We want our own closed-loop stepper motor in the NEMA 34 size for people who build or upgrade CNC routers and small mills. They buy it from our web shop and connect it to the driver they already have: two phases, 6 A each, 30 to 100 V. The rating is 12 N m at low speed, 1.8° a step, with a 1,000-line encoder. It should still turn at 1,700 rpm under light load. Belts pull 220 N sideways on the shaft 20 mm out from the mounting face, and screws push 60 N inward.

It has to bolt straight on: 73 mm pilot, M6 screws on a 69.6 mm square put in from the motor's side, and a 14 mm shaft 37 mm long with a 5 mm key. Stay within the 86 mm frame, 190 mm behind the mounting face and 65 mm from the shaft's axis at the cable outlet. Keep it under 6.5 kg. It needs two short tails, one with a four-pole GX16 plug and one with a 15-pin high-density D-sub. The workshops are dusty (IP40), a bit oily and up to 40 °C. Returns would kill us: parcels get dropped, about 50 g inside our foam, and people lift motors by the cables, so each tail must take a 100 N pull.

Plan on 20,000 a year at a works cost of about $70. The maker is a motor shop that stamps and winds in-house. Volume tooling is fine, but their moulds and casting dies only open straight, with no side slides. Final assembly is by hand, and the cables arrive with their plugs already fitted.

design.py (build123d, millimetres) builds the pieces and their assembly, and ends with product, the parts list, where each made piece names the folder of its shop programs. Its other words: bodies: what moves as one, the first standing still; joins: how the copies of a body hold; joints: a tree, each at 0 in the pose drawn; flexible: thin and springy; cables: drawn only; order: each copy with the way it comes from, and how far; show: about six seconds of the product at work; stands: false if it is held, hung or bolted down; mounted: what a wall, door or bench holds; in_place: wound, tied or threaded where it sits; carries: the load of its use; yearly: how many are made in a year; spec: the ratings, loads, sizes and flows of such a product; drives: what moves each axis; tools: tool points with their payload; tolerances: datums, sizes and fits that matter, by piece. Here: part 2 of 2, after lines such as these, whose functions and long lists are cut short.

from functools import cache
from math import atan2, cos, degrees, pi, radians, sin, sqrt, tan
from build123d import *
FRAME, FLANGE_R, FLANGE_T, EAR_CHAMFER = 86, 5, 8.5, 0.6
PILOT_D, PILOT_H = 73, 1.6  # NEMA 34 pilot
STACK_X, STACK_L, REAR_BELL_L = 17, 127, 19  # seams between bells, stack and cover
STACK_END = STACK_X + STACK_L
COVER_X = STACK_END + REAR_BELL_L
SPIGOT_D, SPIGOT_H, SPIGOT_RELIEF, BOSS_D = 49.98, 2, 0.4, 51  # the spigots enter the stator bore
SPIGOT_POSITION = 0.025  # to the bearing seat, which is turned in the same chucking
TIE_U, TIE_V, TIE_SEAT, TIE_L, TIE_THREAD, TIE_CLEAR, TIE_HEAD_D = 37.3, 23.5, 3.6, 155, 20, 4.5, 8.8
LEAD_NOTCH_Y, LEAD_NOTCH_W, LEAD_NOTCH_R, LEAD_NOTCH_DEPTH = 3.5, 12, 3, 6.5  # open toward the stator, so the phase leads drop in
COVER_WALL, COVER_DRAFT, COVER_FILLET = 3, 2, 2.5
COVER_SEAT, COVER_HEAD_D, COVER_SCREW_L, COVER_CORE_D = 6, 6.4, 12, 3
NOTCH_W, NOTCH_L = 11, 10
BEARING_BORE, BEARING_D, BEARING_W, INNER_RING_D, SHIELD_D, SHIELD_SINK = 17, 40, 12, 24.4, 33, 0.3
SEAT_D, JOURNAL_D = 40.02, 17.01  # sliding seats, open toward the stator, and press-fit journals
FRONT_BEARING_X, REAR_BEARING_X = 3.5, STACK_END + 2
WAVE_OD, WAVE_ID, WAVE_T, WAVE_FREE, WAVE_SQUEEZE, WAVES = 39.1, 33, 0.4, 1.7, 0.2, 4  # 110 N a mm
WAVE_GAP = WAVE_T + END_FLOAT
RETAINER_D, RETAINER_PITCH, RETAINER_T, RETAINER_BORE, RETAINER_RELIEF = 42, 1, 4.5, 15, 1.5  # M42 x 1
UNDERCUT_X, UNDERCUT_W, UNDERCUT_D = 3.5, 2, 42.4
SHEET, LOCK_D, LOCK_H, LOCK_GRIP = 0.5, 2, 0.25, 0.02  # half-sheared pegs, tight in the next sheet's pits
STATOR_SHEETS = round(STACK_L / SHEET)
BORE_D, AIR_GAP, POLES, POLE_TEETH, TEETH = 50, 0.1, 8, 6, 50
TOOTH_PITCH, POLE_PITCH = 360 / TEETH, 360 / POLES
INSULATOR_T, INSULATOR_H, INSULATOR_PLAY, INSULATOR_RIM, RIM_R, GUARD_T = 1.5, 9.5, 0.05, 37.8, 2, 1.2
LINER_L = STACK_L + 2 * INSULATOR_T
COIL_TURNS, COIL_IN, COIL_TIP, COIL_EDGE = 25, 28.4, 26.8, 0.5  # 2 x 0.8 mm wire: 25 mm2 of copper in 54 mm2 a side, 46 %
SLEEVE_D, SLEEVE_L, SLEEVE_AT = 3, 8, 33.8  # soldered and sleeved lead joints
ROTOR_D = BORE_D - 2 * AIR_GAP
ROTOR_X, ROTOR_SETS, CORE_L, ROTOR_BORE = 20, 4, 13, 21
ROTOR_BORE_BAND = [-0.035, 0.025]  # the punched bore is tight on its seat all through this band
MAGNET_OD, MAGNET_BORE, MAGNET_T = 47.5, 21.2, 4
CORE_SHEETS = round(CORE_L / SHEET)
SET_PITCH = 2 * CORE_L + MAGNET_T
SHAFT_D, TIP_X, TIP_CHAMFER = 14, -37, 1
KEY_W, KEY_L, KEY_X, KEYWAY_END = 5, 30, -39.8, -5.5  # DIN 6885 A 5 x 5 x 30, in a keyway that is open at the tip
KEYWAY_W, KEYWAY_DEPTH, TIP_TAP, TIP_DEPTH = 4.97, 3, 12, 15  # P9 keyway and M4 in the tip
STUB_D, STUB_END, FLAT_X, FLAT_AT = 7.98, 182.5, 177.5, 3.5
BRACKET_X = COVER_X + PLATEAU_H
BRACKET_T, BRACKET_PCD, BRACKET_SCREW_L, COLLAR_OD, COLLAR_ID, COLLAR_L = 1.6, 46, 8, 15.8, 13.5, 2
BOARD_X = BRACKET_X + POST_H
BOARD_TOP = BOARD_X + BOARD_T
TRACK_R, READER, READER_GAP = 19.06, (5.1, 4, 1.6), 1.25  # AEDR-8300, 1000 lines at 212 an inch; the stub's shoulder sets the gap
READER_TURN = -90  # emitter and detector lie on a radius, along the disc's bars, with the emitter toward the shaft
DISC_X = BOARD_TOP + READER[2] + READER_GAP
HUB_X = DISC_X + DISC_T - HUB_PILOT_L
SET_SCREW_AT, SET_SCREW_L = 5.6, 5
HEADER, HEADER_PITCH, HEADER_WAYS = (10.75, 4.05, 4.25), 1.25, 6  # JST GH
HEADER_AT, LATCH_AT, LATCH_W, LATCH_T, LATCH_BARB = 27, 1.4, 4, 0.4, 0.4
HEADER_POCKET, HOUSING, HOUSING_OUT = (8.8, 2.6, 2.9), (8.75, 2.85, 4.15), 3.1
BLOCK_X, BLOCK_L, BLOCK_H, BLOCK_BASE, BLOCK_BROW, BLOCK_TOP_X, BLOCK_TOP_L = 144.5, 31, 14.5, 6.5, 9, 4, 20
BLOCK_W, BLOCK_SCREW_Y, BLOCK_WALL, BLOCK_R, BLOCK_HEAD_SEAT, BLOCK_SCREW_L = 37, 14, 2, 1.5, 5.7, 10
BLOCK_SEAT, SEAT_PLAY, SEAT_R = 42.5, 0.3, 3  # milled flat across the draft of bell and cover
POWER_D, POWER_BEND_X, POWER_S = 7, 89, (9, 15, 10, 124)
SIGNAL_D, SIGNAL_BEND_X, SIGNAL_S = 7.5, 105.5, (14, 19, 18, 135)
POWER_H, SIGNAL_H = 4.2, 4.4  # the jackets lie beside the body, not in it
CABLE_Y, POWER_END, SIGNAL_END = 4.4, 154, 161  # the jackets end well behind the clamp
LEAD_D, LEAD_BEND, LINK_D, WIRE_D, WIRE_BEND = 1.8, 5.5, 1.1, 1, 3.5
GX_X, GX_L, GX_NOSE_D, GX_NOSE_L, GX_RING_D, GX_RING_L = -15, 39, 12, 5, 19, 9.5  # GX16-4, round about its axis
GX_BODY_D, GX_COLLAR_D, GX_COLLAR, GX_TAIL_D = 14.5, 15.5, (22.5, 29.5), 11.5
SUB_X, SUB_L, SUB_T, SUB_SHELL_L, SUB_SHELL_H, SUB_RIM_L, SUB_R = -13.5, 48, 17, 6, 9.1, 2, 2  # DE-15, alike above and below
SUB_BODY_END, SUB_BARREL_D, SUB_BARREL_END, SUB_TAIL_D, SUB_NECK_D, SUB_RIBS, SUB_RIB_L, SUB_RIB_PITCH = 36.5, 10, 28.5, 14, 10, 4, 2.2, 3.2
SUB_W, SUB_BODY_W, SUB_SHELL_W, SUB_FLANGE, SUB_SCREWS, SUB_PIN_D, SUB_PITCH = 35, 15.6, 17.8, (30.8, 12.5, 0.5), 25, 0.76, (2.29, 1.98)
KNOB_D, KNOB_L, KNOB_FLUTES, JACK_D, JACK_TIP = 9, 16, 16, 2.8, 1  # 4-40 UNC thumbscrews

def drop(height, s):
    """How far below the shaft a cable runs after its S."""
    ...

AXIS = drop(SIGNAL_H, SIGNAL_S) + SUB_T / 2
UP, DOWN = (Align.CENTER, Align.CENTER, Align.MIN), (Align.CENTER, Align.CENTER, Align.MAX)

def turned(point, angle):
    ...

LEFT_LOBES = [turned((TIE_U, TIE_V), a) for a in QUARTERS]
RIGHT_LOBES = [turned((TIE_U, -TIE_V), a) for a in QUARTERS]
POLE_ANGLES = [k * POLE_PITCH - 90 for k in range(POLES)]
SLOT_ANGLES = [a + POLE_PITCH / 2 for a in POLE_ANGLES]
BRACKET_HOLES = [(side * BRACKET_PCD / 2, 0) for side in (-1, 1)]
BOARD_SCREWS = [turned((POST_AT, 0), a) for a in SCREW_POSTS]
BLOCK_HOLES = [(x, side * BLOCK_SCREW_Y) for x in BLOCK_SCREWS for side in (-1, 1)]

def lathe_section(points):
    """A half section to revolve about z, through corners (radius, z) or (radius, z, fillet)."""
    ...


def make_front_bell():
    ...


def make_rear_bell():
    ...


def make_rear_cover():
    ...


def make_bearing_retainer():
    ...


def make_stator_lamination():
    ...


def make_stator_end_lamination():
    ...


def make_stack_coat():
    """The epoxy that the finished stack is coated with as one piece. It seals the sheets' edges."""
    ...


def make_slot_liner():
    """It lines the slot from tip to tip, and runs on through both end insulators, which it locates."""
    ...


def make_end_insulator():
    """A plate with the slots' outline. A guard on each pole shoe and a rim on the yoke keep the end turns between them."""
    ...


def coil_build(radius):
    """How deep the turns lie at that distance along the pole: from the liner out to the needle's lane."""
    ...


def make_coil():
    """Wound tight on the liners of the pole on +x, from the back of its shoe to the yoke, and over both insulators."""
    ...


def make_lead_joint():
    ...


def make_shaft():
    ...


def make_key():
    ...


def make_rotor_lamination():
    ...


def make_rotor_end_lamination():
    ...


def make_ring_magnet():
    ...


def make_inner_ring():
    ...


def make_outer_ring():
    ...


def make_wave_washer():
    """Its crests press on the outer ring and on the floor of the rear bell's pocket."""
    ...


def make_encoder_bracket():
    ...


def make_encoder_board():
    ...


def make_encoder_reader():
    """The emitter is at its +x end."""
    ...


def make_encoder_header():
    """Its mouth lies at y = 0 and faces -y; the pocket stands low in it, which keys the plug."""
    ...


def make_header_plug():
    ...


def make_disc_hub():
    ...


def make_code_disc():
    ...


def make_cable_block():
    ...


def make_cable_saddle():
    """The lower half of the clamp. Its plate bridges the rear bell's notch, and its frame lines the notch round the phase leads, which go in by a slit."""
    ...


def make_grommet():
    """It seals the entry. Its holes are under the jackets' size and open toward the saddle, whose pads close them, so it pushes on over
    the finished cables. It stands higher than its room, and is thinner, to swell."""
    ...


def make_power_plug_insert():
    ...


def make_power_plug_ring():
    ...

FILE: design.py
def make_power_plug_shell():
    start, (front, back) = GX_NOSE_L + GX_RING_L, GX_COLLAR
    body, collar, tail = GX_BODY_D / 2, GX_COLLAR_D / 2, GX_TAIL_D / 2
    with BuildPart() as part:
        lip = [(GX_NOSE_D / 2, start - 2), (collar, start - 2), (collar, start - 1), (body, start - 1)]
        outside = [(body, front - 0.5), (collar, front), (collar, back), (tail, back + collar - tail), (tail, GX_L)]
        inside = [(POWER_D / 2, GX_L), (POWER_D / 2, back), (GX_NOSE_D / 2, back - 2)]
        revolve(lathe_section([*lip, *outside, *inside]), Axis.Z)
    return part.part


def make_signal_plug_shell():
    width, height, thickness = SUB_FLANGE
    with BuildPart() as part:
        with BuildSketch() as outline:
            Trapezoid(SUB_SHELL_W + 1, SUB_SHELL_H, 80, rotation=180)
            fillet(outline.vertices(), 2.6)
        extrude(amount=SUB_SHELL_L)
        with BuildSketch():
            offset(outline.sketch, -thickness)
        extrude(amount=SUB_SHELL_L - thickness, mode=Mode.SUBTRACT)
        with BuildSketch(Plane.XY.offset(SUB_SHELL_L - thickness)):
            RectangleRounded(width, height, 1)
            with GridLocations(SUB_SCREWS, 0, 2, 1):
                Circle(JACK_D / 2 + 0.1, mode=Mode.SUBTRACT)
        extrude(amount=thickness)
        with Locations(*[((k - 2 + (0.25 if row else -0.25)) * SUB_PITCH[0], row * SUB_PITCH[1], 1) for row in (-1, 0, 1) for k in range(5)]):
            Cylinder(SUB_PIN_D / 2, SUB_SHELL_L - 1, align=UP)
    return part.part


def make_signal_plug_hood():
    with BuildPart() as part:
        with BuildSketch(Plane.XY.offset(SUB_SHELL_L)):
            RectangleRounded(SUB_BODY_W, SUB_T, SUB_R)
        extrude(amount=SUB_BODY_END - SUB_SHELL_L)
        fillet(part.edges().group_by(Axis.Z)[-1], SUB_R - 0.5)
        with BuildSketch(Plane.XY.offset(SUB_SHELL_L)):
            RectangleRounded(SUB_W, SUB_T, SUB_R)
        extrude(amount=SUB_RIM_L)
        with BuildSketch(Plane.XY.offset(SUB_SHELL_L + SUB_RIM_L)):
            SlotCenterToCenter(SUB_SCREWS - 0.2, SUB_BARREL_D)
        extrude(amount=SUB_BARREL_END - SUB_SHELL_L - SUB_RIM_L)
        with Locations((0, 0, SUB_L)):
            Cylinder(SUB_NECK_D / 2, SUB_L - SUB_BODY_END, align=DOWN)
        with Locations(*[(0, 0, SUB_L - k * SUB_RIB_PITCH) for k in range(SUB_RIBS)]):
            Cylinder(SUB_TAIL_D / 2 - 0.1, SUB_RIB_L, align=DOWN)
        with Locations((0, 0, SUB_L)):
            Hole(SIGNAL_D / 2, SUB_L - SUB_BARREL_END)
        with GridLocations(SUB_SCREWS, 0, 2, 1):
            Hole(JACK_D / 2 + 0.1)
    return part.part


def make_thumbscrew():
    with BuildPart() as part:
        with BuildSketch(Plane.XY.offset(SUB_BARREL_END)):
            Polygon(*[turned((KNOB_D / 2 - 0.35 * (k % 2), 0), 180 * k / KNOB_FLUTES) for k in range(2 * KNOB_FLUTES)], align=None)
        extrude(amount=KNOB_L)
        crests = [(JACK_D / 2 - 0.3 * (k % 2 == 0), JACK_TIP + 0.32 * k) for k in range(14)]
        revolve(lathe_section([(0, JACK_TIP), *crests, (JACK_D / 2, SUB_BARREL_END), (0, SUB_BARREL_END)]), Axis.Z)
    return part.part


# ---- Screws


def pan_screw(d, length, head_d, head_h, point=0):
    with BuildPart() as part:
        tip = [(0.2, -length), (d / 2, point - length)] if point else [(0.38 * d, -length), (d / 2, 0.12 * d - length)]
        with BuildSketch(Plane.XZ):
            with BuildLine():
                Polyline((0.3 * head_d, head_h), (0, head_h), (0, -length), *tip, (d / 2, 0), (head_d / 2, 0), (head_d / 2, 0.45 * head_h))
                RadiusArc((head_d / 2, 0.45 * head_h), (0.3 * head_d, head_h), -0.7 * head_h)
            make_face()
        revolve(axis=Axis.Z)
        with BuildSketch(Plane.XY.offset(head_h)):
            Rectangle(0.55 * head_d, 0.12 * head_d)
            Rectangle(0.12 * head_d, 0.55 * head_d)
        extrude(amount=-0.6 * head_h, mode=Mode.SUBTRACT)
    return part.part


def make_tie_screw():
    return pan_screw(4, TIE_L, 8, 3.1)


def make_cover_screw():
    return pan_screw(3, COVER_SCREW_L, 5.6, 2.4)


def make_block_screw():
    return pan_screw(3, BLOCK_SCREW_L, 5.6, 2.4)


def make_bracket_screw():
    return pan_screw(3, BRACKET_SCREW_L, 5.6, 2.4)


def make_board_screw():
    return pan_screw(2.2, 6.5, 4.2, 1.83, point=1.76)


def make_set_screw():
    with BuildPart() as part:
        Cylinder(3 / 2, SET_SCREW_L, align=DOWN)
        chamfer(part.edges().sort_by(Axis.Z)[0], 0.36)
        with BuildSketch():
            RegularPolygon(1.5 / 2, 6, major_radius=False)
        extrude(amount=-2, mode=Mode.SUBTRACT)
    return part.part


# ---- Places


def along(x, y=0, z=0):
    """On the shaft's axis or beside it, with the piece's z toward the rear."""
    return Location(Plane((x, y, AXIS + z), x_dir=(0, 1, 0), z_dir=(1, 0, 0)))


def against(x, y=0, z=0):
    """The same, with the piece's z toward the shaft's tip."""
    return Location(Plane((x, y, AXIS + z), x_dir=(0, -1, 0), z_dir=(-1, 0, 0)))


ON_BLOCK = Location(Plane((BLOCK_X, 0, AXIS - BLOCK_SEAT), x_dir=(1, 0, 0), z_dir=(0, 0, -1)))
ON_POWER = along(GX_X, -CABLE_Y, -drop(POWER_H, POWER_S))
ON_SIGNAL = along(SUB_X, CABLE_Y, -drop(SIGNAL_H, SIGNAL_S))
ON_HEADER = along(BOARD_TOP, CABLE_Y, -HEADER_AT)
# Each core is one pack. A south core is a north core turned over, and shows holes where that shows pits. Neighbouring sets face like pole to like pole.
CORE_STARTS = [(ROTOR_X + s * SET_PITCH + k * (CORE_L + MAGNET_T), (s + k) % 2) for s in range(ROTOR_SETS) for k in (0, 1)]
CORES = [along(x + over * CORE_L) * Rot(180 * over, 0, 0) for x, over in CORE_STARTS]
# Poles are counted from the bottom, + toward +y. Each phase runs through its four coils in this order, always from first turn to last.
# They are wound clockwise and anticlockwise in turn, seen from the bore, so that the poles of a phase are north, south, north, south.
PHASES = [(-4, -2, 0, 2), (1, 3, 5, 7)]
CLOCKWISE, ANTICLOCKWISE = [[pole for phase in PHASES for pole in phase[k::2]] for k in (0, 1)]
LINKS = [(pole, k) for k, phase in enumerate(PHASES) for pole in phase[:-1]]
# Phase leads: colour, the pole whose coil it joins, and the radius it runs round at
LEADS = [("blue", -1, SLEEVE_AT), ("green", -4, SLEEVE_AT - 2), ("red", 2, SLEEVE_AT - 2), ("yellow", 1, SLEEVE_AT)]


def on_end_turns(radius, d):
    """Where the middle of a wire or sleeve lies that rests on a coil's rear end."""
    return STACK_END + INSULATOR_T + coil_build(radius) + d / 2 / cos(pi / POLES)


if __name__ == "__main__":
    stator_lamination, rotor_lamination = make_stator_lamination(), make_rotor_lamination()
    slot_liner, end_insulator, coil, lead_joint = make_slot_liner(), make_end_insulator(), make_coil(), make_lead_joint()
    rotor_end_lamination, ring_magnet, inner_ring, outer_ring = make_rotor_end_lamination(), make_ring_magnet(), make_inner_ring(), make_outer_ring()
    tie_screw, cover_screw, block_screw = make_tie_screw(), make_cover_screw(), make_block_screw()
    bracket_screw, board_screw, thumbscrew = make_bracket_screw(), make_board_screw(), make_thumbscrew()
    assembly = Compound(children=[
        along(0) * make_front_bell(),  # Front bell-1
        against(COVER_X) * make_rear_bell(),  # Rear bell-1
        along(COVER_X) * make_rear_cover(),  # Rear cover-1
        *[along(STACK_X + k * SHEET) * stator_lamination for k in range(STATOR_SHEETS - 1)],  # Stator lamination
        along(STACK_END - SHEET) * make_stator_end_lamination(),  # Stator end lamination-1
        along(STACK_X) * make_stack_coat(),  # Stack coat-1
        *[along(STACK_X - INSULATOR_T) * Rot(0, 0, a) * slot_liner for a in SLOT_ANGLES],  # Slot liner
        against(STACK_X) * end_insulator,  # End insulator-1
        along(STACK_END) * end_insulator,  # End insulator-2
        *[along(STACK_X) * Rot(0, 0, POLE_ANGLES[pole]) * coil for pole in CLOCKWISE],  # Coil
        *[along(STACK_X) * Rot(0, 0, POLE_ANGLES[pole]) * coil for pole in ANTICLOCKWISE],  # Reverse coil
        *[along(on_end_turns(SLEEVE_AT, SLEEVE_D)) * Rot(0, 0, POLE_ANGLES[pole]) * Pos(SLEEVE_AT, 0) * lead_joint for _, pole, _ in LEADS],  # Lead joint
        *[against(TIE_SEAT, y, z) * tie_screw for y, z in LEFT_LOBES],  # Tie screw
        along(0) * make_shaft(),  # Shaft-1
        along(KEY_X, KEYWAY_DEPTH - SHAFT_D / 2) * make_key(),  # Key-1
        *[core * Pos(0, 0, k * SHEET) * rotor_lamination for core in CORES for k in range(CORE_SHEETS - 1)],  # Rotor lamination
        *[core * Pos(0, 0, CORE_L - SHEET) * rotor_end_lamination for core in CORES],  # Rotor end lamination
        *[along(ROTOR_X + s * SET_PITCH + CORE_L) * ring_magnet for s in range(ROTOR_SETS)],  # Ring magnet
        *[along(x) * inner_ring for x in (FRONT_BEARING_X, REAR_BEARING_X)],  # Bearing inner ring
        *[along(x) * outer_ring for x in (FRONT_BEARING_X, REAR_BEARING_X)],  # Bearing outer ring
        along(REAR_BEARING_X + BEARING_W + WAVE_GAP / 2) * make_wave_washer(),  # Wave washer-1
        along(FRONT_BEARING_X - RETAINER_T) * make_bearing_retainer(),  # Bearing retainer-1
        along(BRACKET_X) * make_encoder_bracket(),  # Encoder bracket-1
        *[along(BRACKET_X + BRACKET_T, y, z) * bracket_screw for y, z in BRACKET_HOLES],  # Bracket screw
        along(BOARD_X) * make_encoder_board(),  # Encoder board-1
        along(BOARD_TOP, 0, TRACK_R) * Rot(0, 0, READER_TURN) * make_encoder_reader(),  # Encoder reader-1
        ON_HEADER * make_encoder_header(),  # Encoder header-1
        ON_HEADER * make_header_plug(),  # Header plug-1
        *[along(BOARD_TOP, y, z) * board_screw for y, z in BOARD_SCREWS],  # Board screw
        along(HUB_X) * make_disc_hub(),  # Disc hub-1
        along(DISC_X) * make_code_disc(),  # Code disc-1
        along(HUB_X + SET_SCREW_AT, -FLAT_AT - SET_SCREW_L) * Rot(0, -90, 0) * make_set_screw(),  # Set screw-1
        *[along(COVER_X + COVER_SEAT, y, z) * cover_screw for y, z in RIGHT_LOBES],  # Cover screw
        ON_BLOCK * make_cable_block(),  # Cable block-1
        ON_BLOCK * make_cable_saddle(),  # Cable saddle-1
        ON_BLOCK * make_grommet(),  # Grommet-1
        *[ON_BLOCK * Pos(x, y, BLOCK_HEAD_SEAT) * block_screw for x, y in BLOCK_HOLES],  # Block screw
        ON_POWER * make_power_plug_shell(),  # Power plug shell-1
        ON_POWER * make_power_plug_insert(),  # Power plug insert-1
        ON_POWER * make_power_plug_ring(),  # Power plug ring-1
        ON_SIGNAL * make_signal_plug_hood(),  # Encoder plug hood-1
        ON_SIGNAL * make_signal_plug_shell(),  # Encoder plug shell-1
        *[ON_SIGNAL * Pos(side * SUB_SCREWS / 2, 0) * thumbscrew for side in (-1, 1)],  # Thumbscrew
    ])


# ---- Ways of the cables


def knot(x, y, z, heading):
    return ["housing", [x, y, AXIS + z], list(heading)]


def tail(start_x, y, height, bend_x, s, plug_x):
    """A jacket from behind the clamp along the body, down through its S, and into its plug."""
    first, slant, second, turn = s
    z = -BLOCK_SEAT - height
    angles = [radians(turn * k / 4) for k in range(5)]
    way = [knot(x, y, z, (-1, 0, 0)) for x in (start_x, BLOCK_X)]
    way += [knot(bend_x - first * sin(a), y, z - first * (1 - cos(a)), (-cos(a), 0, -sin(a))) for a in angles]
    end = angles[-1]
    centre_x, low = bend_x - (first + second) * sin(end) - slant * cos(end), -drop(height, s)
    way += [knot(centre_x + second * sin(a), y, low + second * (1 - cos(a)), (-cos(a), 0, -sin(a))) for a in reversed(angles)]
    return way + [knot(plug_x, y, low, (-1, 0, 0))]


def round_stator(x, radius, angle, way):
    """A point behind the coils at an angle from the bottom, heading round the axis."""
    y, z = turned((0, -radius), angle)
    return knot(x, y, z, (0, *turned((way, 0), angle)))


def phase_lead(k, pole, radius):
    """From the jacket up through the saddle's frame, round behind the coils, and into its joint."""
    way, outer = (1 if pole > 0 else -1), k in (0, 3)
    core = LEAD_D / 2 + 0.1
    y, z, x = -LEAD_NOTCH_Y + (2 * k - 3) * core, -BLOCK_SEAT - POWER_H + (-core if outer else core), POWER_END + LEAD_BEND
    centre = y + way * LEAD_BEND
    centre_z = -sqrt((radius + LEAD_BEND) ** 2 - centre**2)
    first, last = degrees(atan2(centre, -centre_z)), pole * POLE_PITCH - way * 30
    steps = int(abs(last - first) // 20)
    points = [knot(POWER_END, -CABLE_Y + way * core, z, (1, 0, 0)), knot(x, y, z + LEAD_BEND, (0, 0, 1)), knot(x, y, centre_z, (0, 0, 1))]
    points += [round_stator(x, radius, first + (last - first) * n / max(steps, 1), way) for n in range(steps + 1)]
    y, z = turned((-way * SLEEVE_L / 2, -SLEEVE_AT), pole * POLE_PITCH)
    return points + [knot(on_end_turns(SLEEVE_AT, SLEEVE_D), y, z, (0, *turned((way, 0), pole * POLE_PITCH)))]


def coil_link(pole, phase):
    """From a coil's last turn, over the other phase's coil, to the first turn of the next."""
    radius, start = COIL_IN + (1.5 + phase) * LINK_D, pole * POLE_PITCH
    lifts = {4: 0, 22: 1.5 * LINK_D, 45: 1.5 * LINK_D, 68: 1.5 * LINK_D, 86: 0}
    return [round_stator(on_end_turns(radius, LINK_D) + lift, radius, start + a, 1) for a, lift in lifts.items()]


def encoder_wire(k):
    """From the jacket in a slack bow under the block, up through the cover's notch, and into the header's plug."""
    y, z = CABLE_Y + (k - (HEADER_WAYS - 1) / 2) * HEADER_PITCH, -BLOCK_SEAT - SIGNAL_H
    x, bow = COVER_X + NOTCH_L - 2.5, z - WIRE_D
    return [knot(SIGNAL_END, CABLE_Y + (k // 2 - 1) * HEADER_PITCH, z + (k % 2 - 0.5) * HEADER_PITCH, (1, 0, 0)), knot(x - WIRE_BEND, y, bow, (1, 0, 0)),
            knot(x, y, bow + WIRE_BEND, (0, 0, 1)), knot(x, y, -FRAME / 2 + COVER_WALL, (0, 0, 1)), knot(BOARD_TOP + HEADER[2] / 2, y, -HEADER_AT - HOUSING_OUT, (0, 0, 1))]


# ---- The product


def copies(name, count):
    return [f"{name}-{k + 1}" for k in range(count)]


def put(names, way, travel):
    return {"put": [names] if isinstance(names, str) else names, "from": way, "travel": travel}


def pack(name, sheets, way):
    """A pack as the die's stacking chute presses it together, one sheet a stroke."""
    return {"group": name, "steps": [{"put": sheets[:1]}, *[put(sheet, way, 2) for sheet in sheets[1:]]]}


def bell_fits(rim, *others):
    """The bearing seat, and the spigot that centres it in the stator's bore."""
    return {"features": [{"at": [SEAT_D / 2, 0, rim / 2], "size": "JS6"}, {"at": [SPIGOT_D / 2, 0, rim + SPIGOT_H / 2], "size": "js6", "position": SPIGOT_POSITION}, *others]}


def gap_face(d, size, *others):
    """The honed or ground tips of a sheet's teeth."""
    return {"features": [{"at": [0, 0, SHEET / 2], "d": d, "size": size}, *others]}


CORE_FIT = {"at": [ROTOR_BORE / 2, 0, SHEET / 2], "size": ROTOR_BORE_BAND}
PILOT_FIT = {"at": [PILOT_D / 2, 0, -PILOT_H / 2], "size": "h8"}  # NEMA 34 pilot
OUTPUT_FIT = {"at": [SHAFT_D / 2, 0, TIP_X / 2], "size": "h6"}  # for a coupling or pulley bored H7
FRONT, REAR, BELOW, SIDE = [-1, 0, 0], [1, 0, 0], [0, 0, -1], [0, -1, 0]
STATOR_PACK = [*copies("Stator lamination", STATOR_SHEETS - 1), "Stator end lamination-1"]
CORE_PACKS = [[*[f"Rotor lamination-{c * (CORE_SHEETS - 1) + k}" for k in range(1, CORE_SHEETS)], f"Rotor end lamination-{c + 1}"] for c in range(len(CORES))]
MAGNETS = copies("Ring magnet", ROTOR_SETS)
ROTOR_STACK = [name for s, magnet in enumerate(MAGNETS) for name in (f"@core {2 * s + 1}", magnet, f"@core {2 * s + 2}")]
COILS = {pole % POLES: f"{name}-{k + 1}" for name, poles in (("Coil", CLOCKWISE), ("Reverse coil", ANTICLOCKWISE)) for k, pole in enumerate(poles)}
WINDING = f"enamelled copper winding wire 2 x 0.8 mm class B, {COIL_TURNS} turns wound in place and varnished"
POWER_PLUG, SIGNAL_PLUG = "GX16-4 cable plug, 4 poles 7 A", "moulded D-sub plug DE-15 male with 4-40 thumbscrews"
BEARING = "deep groove ball bearing 6203 ZZ C3, 17 x 40 x 12, greased"  # the press fit and the warm stainless shaft take up most of the C3 clearance
PAINT = "#d2d2d2 paint"

product = {
    "name": "NEMA 34 closed-loop stepper motor, 12 N m",
    "yearly": 20000,
    "pieces": {
        "Front bell": {"folder": "front_bell", "material": "aluminium A380", "finish": PAINT,
                       "threads": [{"male": False, "d": RETAINER_D, "pitch": RETAINER_PITCH, "from": [0, 0, -PILOT_H], "to": [0, 0, UNDERCUT_X]}]},
        "Rear bell": {"folder": "rear_bell", "material": "aluminium A380", "finish": PAINT},
        "Rear cover": {"folder": "rear_cover", "material": "aluminium A380", "finish": PAINT},
        "Stator lamination": {"folder": "stator_lamination", "material": "electrical steel M400-50A", "finish": "steel"},
        "Stator end lamination": {"folder": "stator_end_lamination", "material": "electrical steel M400-50A", "finish": "steel"},
        "Stack coat": {"bought": "epoxy coating resin, 0.3 mm on the finished stack", "material": "epoxy resin", "finish": PAINT, "grams": 18},
        "Slot liner": {"folder": "slot_liner", "material": "PET", "finish": "white plastic"},
        "End insulator": {"folder": "end_insulator", "material": "PA6-GF30", "finish": "white plastic"},

        "Coil": {"bought": f"{WINDING}, clockwise seen from the bore", "material": "copper", "finish": "copper", "grams": 68},
        "Reverse coil": {"bought": f"{WINDING}, anticlockwise seen from the bore", "material": "copper", "finish": "copper", "grams": 68},
        "Lead joint": {"bought": "heat-shrink sleeve 3 x 8, 125 C, over a soldered joint", "finish": "blue plastic", "grams": 0.2},
        "Tie screw": {"bought": f"motor through bolt M4 x {TIE_L}, class 8.8, pan head with cross recess", "material": "steel", "finish": "zinc steel", "grams": 16,
                      "threads": [{"male": True, "d": 4, "pitch": 0.7, "from": [0, 0, TIE_THREAD - TIE_L], "to": [0, 0, -TIE_L]}]},
        "Shaft": {"folder": "shaft", "material": "stainless steel 303", "finish": "stainless steel"},
        "Key": {"bought": "parallel key DIN 6885 A 5 x 5 x 30", "material": "steel C45", "finish": "steel", "grams": 5.7},
        "Rotor lamination": {"folder": "rotor_lamination", "material": "electrical steel M400-50A", "finish": "steel"},
        "Rotor end lamination": {"folder": "rotor_end_lamination", "material": "electrical steel M400-50A", "finish": "steel"},
        "Ring magnet": {"bought": f"NdFeB ring magnet N38SH {MAGNET_OD} x {MAGNET_BORE} x {MAGNET_T}, axially oriented, supplied unmagnetised", "finish": "nickel", "grams": 42.5},
        "Bearing inner ring": {"bought": BEARING, "material": "bearing steel 100Cr6", "finish": "steel", "grams": 18},
        "Bearing outer ring": {"bought": BEARING, "material": "bearing steel 100Cr6", "finish": "steel", "grams": 47},
        "Wave washer": {"bought": f"wave spring washer {WAVE_OD} x {WAVE_ID} x {WAVE_T} for bearing 6203, {WAVE_FREE} high free, 100 N at {WAVE_GAP}",
                        "material": "spring steel", "finish": "blackened steel", "grams": 1.1, "flexible": True},
        "Bearing retainer": {"folder": "bearing_retainer", "material": "free-cutting steel 11SMnPb30", "finish": "zinc steel",
                             "threads": [{"male": True, "d": RETAINER_D, "pitch": RETAINER_PITCH, "from": [0, 0, 0], "to": [0, 0, RETAINER_T]}]},
        "Encoder bracket": {"folder": "encoder_bracket", "material": "PA6-GF30", "finish": "black plastic"},
        "Bracket screw": {"bought": f"ISO7045 M3x{BRACKET_SCREW_L}"},
        "Encoder board": {"folder": "encoder_board", "material": "FR4", "finish": "green"},
        "Encoder reader": {"bought": "reflective optical encoder chip AEDR-8300-1W2, 212 LPI, 5 V", "finish": "black plastic", "grams": 0.1},
        "Encoder header": {"bought": "JST GH header SM06B-GHS-TB, 6 ways 1 A", "finish": "white plastic", "grams": 0.3},
        "Header plug": {"bought": "JST GH locking plug GHR-06V-S, 6 ways 1 A", "finish": "white plastic", "grams": 0.2},
        "Board screw": {"bought": "TAPPING 2.2x6.5"},
        "Disc hub": {"folder": "disc_hub", "material": "aluminium 6061-T6", "finish": "aluminium"},
        "Code disc": {"bought": "reflective code disc 42 x 14 x 0.6, 1000 lines", "material": "aluminium", "finish": "chrome", "grams": 2},
        "Set screw": {"bought": f"ISO4026 M3x{SET_SCREW_L}"},
        "Cover screw": {"bought": f"ISO7045 M3x{COVER_SCREW_L}"},
        "Cable block": {"folder": "cable_block", "material": "PA6-GF30", "finish": "#d2d2d2 plastic"},
        "Cable saddle": {"folder": "cable_saddle", "material": "PA6-GF30", "finish": "#d2d2d2 plastic"},
        "Grommet": {"folder": "grommet", "material": "rubber NBR", "finish": "black rubber"},
        "Block screw": {"bought": f"ISO7045 M3x{BLOCK_SCREW_L}"},
        "Power plug shell": {"bought": POWER_PLUG, "finish": "nickel", "grams": 8},
        "Power plug insert": {"bought": POWER_PLUG, "finish": "#d2d2d2 plastic", "grams": 3},
        "Power plug ring": {"bought": POWER_PLUG, "finish": "nickel", "grams": 5},
        "Encoder plug hood": {"bought": SIGNAL_PLUG, "finish": "#d2d2d2 plastic", "grams": 16},
        "Encoder plug shell": {"bought": SIGNAL_PLUG, "finish": "nickel", "grams": 2.7},
        "Thumbscrew": {"bought": SIGNAL_PLUG, "finish": "#d2d2d2 plastic", "grams": 3},
    },
    "bodies": {
        "housing": ["Front bell-1"],
        "rotor": ["Shaft-1", "Key-1", *[sheet for core in CORE_PACKS for sheet in core], *MAGNETS, *copies("Bearing inner ring", 2), "Disc hub-1", "Code disc-1", "Set screw-1"],
    },
    "joins": [
        *[[*sheets[-2:], "press"] for sheets in (STATOR_PACK, *CORE_PACKS)],
        ["Stack coat-1", STATOR_PACK[0], "glue"],
        *[[liner, STATOR_PACK[0], "glue"] for liner in copies("Slot liner", POLES)],
        ["End insulator-1", STATOR_PACK[0], "glue"], ["End insulator-2", STATOR_PACK[-1], "glue"],
        *[[coil, "End insulator-2", "tie"] for coil in COILS.values()],
        *[[coil, f"Slot liner-{pole + 1}", "glue"] for pole, coil in COILS.items()],
        *[[f"Lead joint-{k + 1}", COILS[pole % POLES], "solder"] for k, (_, pole, _) in enumerate(LEADS)],
        # Each core is pressed on over its whole length
        *[[core[-1], "Shaft-1", "press"] for core in CORE_PACKS], [CORE_PACKS[-1][0], "Shaft-1", "press"],
        *[[magnet, "Shaft-1", "glue"] for magnet in MAGNETS],  # epoxy
        *[[inner, "Shaft-1", "press"] for inner in copies("Bearing inner ring", 2)],
        ["Key-1", "Shaft-1", "press"],  # tight on its two flanks, not all round
        ["Code disc-1", "Disc hub-1", "glue"],
        ["Bearing retainer-1", "Front bell-1", "glue"],  # threadlocker keeps its setting
        # The set screw and the screws that go into metal get medium threadlocker, which isn't listed
        ["Encoder reader-1", "Encoder board-1", "solder"], ["Encoder header-1", "Encoder board-1", "solder"], ["Header plug-1", "Encoder header-1", "snap"],
    ],
    "joints": [{"name": "shaft", "type": "hinge", "on": "housing", "moves": "rotor", "at": [0, 0, AXIS], "axis": REAR}],
    # Eight coils of 150 ampere-turns and four magnets, 0.39 mWb a pole, hold 14.5 N m with 6 A in both phases. The driver's sine currents
    # of 6 A rms give about 13 N m as the mean over a step. Rated torque and top speed are the two ends of one curve: on 100 V, with the
    # driver's phase advance against the back-EMF, 12 N m up to 200 rpm, 8.5 at 300, 4 at 600, 2.5 at 1,000 and 1.5 at 1,700 rpm.
    "drives": [{"joint": "shaft", "by": ["Coil-1", "Ring magnet-1"], "rated": 12, "peak": 12, "speed": 1700 * 6, "brake": False}],
    "tools": [{"on": "Shaft-1", "at": [KEYWAY_END - KEY_L / 2, 0, AXIS], "payload_kg": 22.5}],
    "carries": [{"on": ["Shaft-1"], "newtons": 220}],
    # Phases A and B: the machine's driver (30 to 100 V DC) chops each to 6 A rms. GX16 pins 1 to 4 (7 A), four 20 AWG cores: red A+, green A-,
    #   yellow B+, blue B-; lead joints; four coils in series, 0.51 ohm. The machine's stop button cuts the driver's supply. There is no brake.
    #   The fuse and the overcurrent trip are the driver's. The frame is earthed through its bare flange face; the tie screws bond the rear
    #   bell from bare spot faces into bare threads, the spigots touch the honed stack, and the cover's bare rim lies on the rear bell.
    #   The winding loses 37 W at full current. The encoder allows 85 C, so the driver lowers the current at light load and the flange sheds heat to the machine.
    # +5 V, 0.1 A: from the driver's encoder socket. DE-15 pins 2 and 3, red and white 26 AWG, JST GH (1 A), to the reader and the line driver.
    # Encoder outputs, RS-422: A+ black pin 1, A- blue pin 13, B+ yellow pin 11, B- green pin 12, to the driver's feedback input.
    "cables": [
        {"d": POWER_D, "finish": "#d2d2d2 plastic", "through": tail(POWER_END, -CABLE_Y, POWER_H, POWER_BEND_X, POWER_S, GX_X + GX_COLLAR[1])},
        {"d": SIGNAL_D, "finish": "#d2d2d2 plastic", "through": tail(SIGNAL_END, CABLE_Y, SIGNAL_H, SIGNAL_BEND_X, SIGNAL_S, SUB_X + SUB_BARREL_END)},
        *[{"d": LEAD_D, "finish": f"{colour} plastic", "through": phase_lead(k, pole, radius)} for k, (colour, pole, radius) in enumerate(LEADS)],
        *[{"d": LINK_D, "finish": "copper", "through": coil_link(pole, phase)} for pole, phase in LINKS],
        *[{"d": WIRE_D, "finish": f"{colour} plastic", "through": encoder_wire(k)} for k, colour in enumerate(("red", "white", "yellow", "green", "blue", "black"))],
    ],
    "order": [
        pack("stator core", STATOR_PACK, REAR),
        *[pack(f"core {c + 1}", sheets, FRONT if over else REAR) for c, (sheets, (_, over)) in enumerate(zip(CORE_PACKS, CORE_STARTS))],
        # Once wound and varnished, the stator is honed through its whole length in one set-up, and cleaned.
        {"group": "stator", "steps": [
            {"put": ["@stator core"]},
            {"put": ["Stack coat-1"], "in_place": "poured"},  # sprayed and cured
            put(copies("Slot liner", POLES), REAR, LINER_L + 2),
            put("End insulator-1", FRONT, 6), put("End insulator-2", REAR, 6),
            {"put": list(COILS.values()), "in_place": "wound"}, put(copies("Lead joint", len(LEADS)), REAR, 6)]},
        # The cores are pressed on against the collar with the magnets still dead. The teeth are then ground between the shaft's centres, and washed.
        # The clean, bare rotor is magnetised in one pulse, with a close coil round each set, every second one reversed, and is kept bagged from then on.
        {"group": "ground rotor", "steps": [{"put": ["Shaft-1"]}, *[put(name, REAR, STUB_END - ROTOR_X + 2) for name in ROTOR_STACK]]},
        # Each bearing is pressed on by its inner ring, with the rotor standing in a sleeve on the other one's shoulder or inner ring.
        {"group": "rotor", "steps": [
            {"put": ["@ground rotor"]},
            put(["Bearing inner ring-1", "Bearing outer ring-1"], FRONT, 55), put(["Bearing inner ring-2", "Bearing outer ring-2"], REAR, 42)]},
        {"group": "board", "steps": [{"put": ["Encoder board-1"]}, put(["Encoder reader-1", "Encoder header-1"], REAR, 6)]},
        {"group": "disc", "steps": [{"put": ["Disc hub-1"]}, put("Code disc-1", FRONT, 4)]},
        # The phase leads drop into the rear bell's notch. The rotor goes down between centres, the lower one reaching up through the bell.
        # A wrap of 0.05 polyester foil keeps its magnets from pulling it onto the bore, and is drawn out before the front bell goes on.
        {"put": ["Rear bell-1"]}, put("Wave washer-1", FRONT, 20), put("@stator", FRONT, 20), put("@rotor", FRONT, 180),
        put("Front bell-1", FRONT, 60), put(copies("Tie screw", 4), FRONT, TIE_L + 6), put("Bearing retainer-1", FRONT, 44),
        put("Encoder bracket-1", REAR, 24), put(copies("Bracket screw", 2), REAR, 16), put("@board", REAR, 16), put(copies("Board screw", 2), REAR, 10),
        # The hub stops on the stub's shoulder. A plastic feeler checks the reader's gap: 1.0 goes and 1.5 doesn't.
        put("@disc", REAR, 12), put("Set screw-1", SIDE, 8), put("Header plug-1", BELOW, 6),
        put("Rear cover-1", REAR, 24), put(copies("Cover screw", 4), REAR, 32),
        # The saddle hooks round the phase leads, both jackets are laid in its cradles, and the grommet is pushed over them.
        put("Cable saddle-1", BELOW, 6), put("Grommet-1", BELOW, 6), put("Cable block-1", BELOW, 16), put(copies("Block screw", 4), BELOW, 22), put("Key-1", SIDE, 6),
        {"put": ["Power plug shell-1", "Power plug insert-1", "Power plug ring-1"], "from": FRONT, "travel": 10},
        {"put": ["Encoder plug hood-1", "Encoder plug shell-1", *copies("Thumbscrew", 2)], "from": FRONT, "travel": 10},
    ],
    "show": [{"move": {"shaft": 90}, "seconds": 0.8}, {"move": {"shaft": 180}, "seconds": 0.8}, {"move": {"shaft": 900}, "seconds": 2.4, "steady": True}, {"move": {"shaft": 0}, "seconds": 2}],
    # The fits that keep the rotor in the middle of the bore and its cores tight, the journals that leave the bearings their clearance,
    # and the pilot and shaft end that the machine takes
    "tolerances": {
        "Front bell": bell_fits(STACK_X, PILOT_FIT), "Rear bell": bell_fits(REAR_BELL_L),
        "Stator lamination": gap_face(BORE_D, "JS6"), "Stator end lamination": gap_face(BORE_D, "JS6"),
        "Rotor lamination": gap_face(ROTOR_D, "js6", CORE_FIT), "Rotor end lamination": gap_face(ROTOR_D, "js6", CORE_FIT),
        "Shaft": {"features": [*[{"at": [JOURNAL_D / 2, 0, x + BEARING_W / 2], "size": "h5"} for x in (FRONT_BEARING_X, REAR_BEARING_X)], OUTPUT_FIT]},
    },
    "stands": False,
    "mounted": ["Front bell-1"],
    "spec": {
        "grams": 6300,
        "mates": [["Front bell-1", "NEMA 34"]],
        "loads": [{"joint": "shaft", "newton_metres": 12}, {"on": "Shaft-1", "newtons": 60, "way": REAR, "at": [TIP_X, 0, AXIS]}],
    },
}
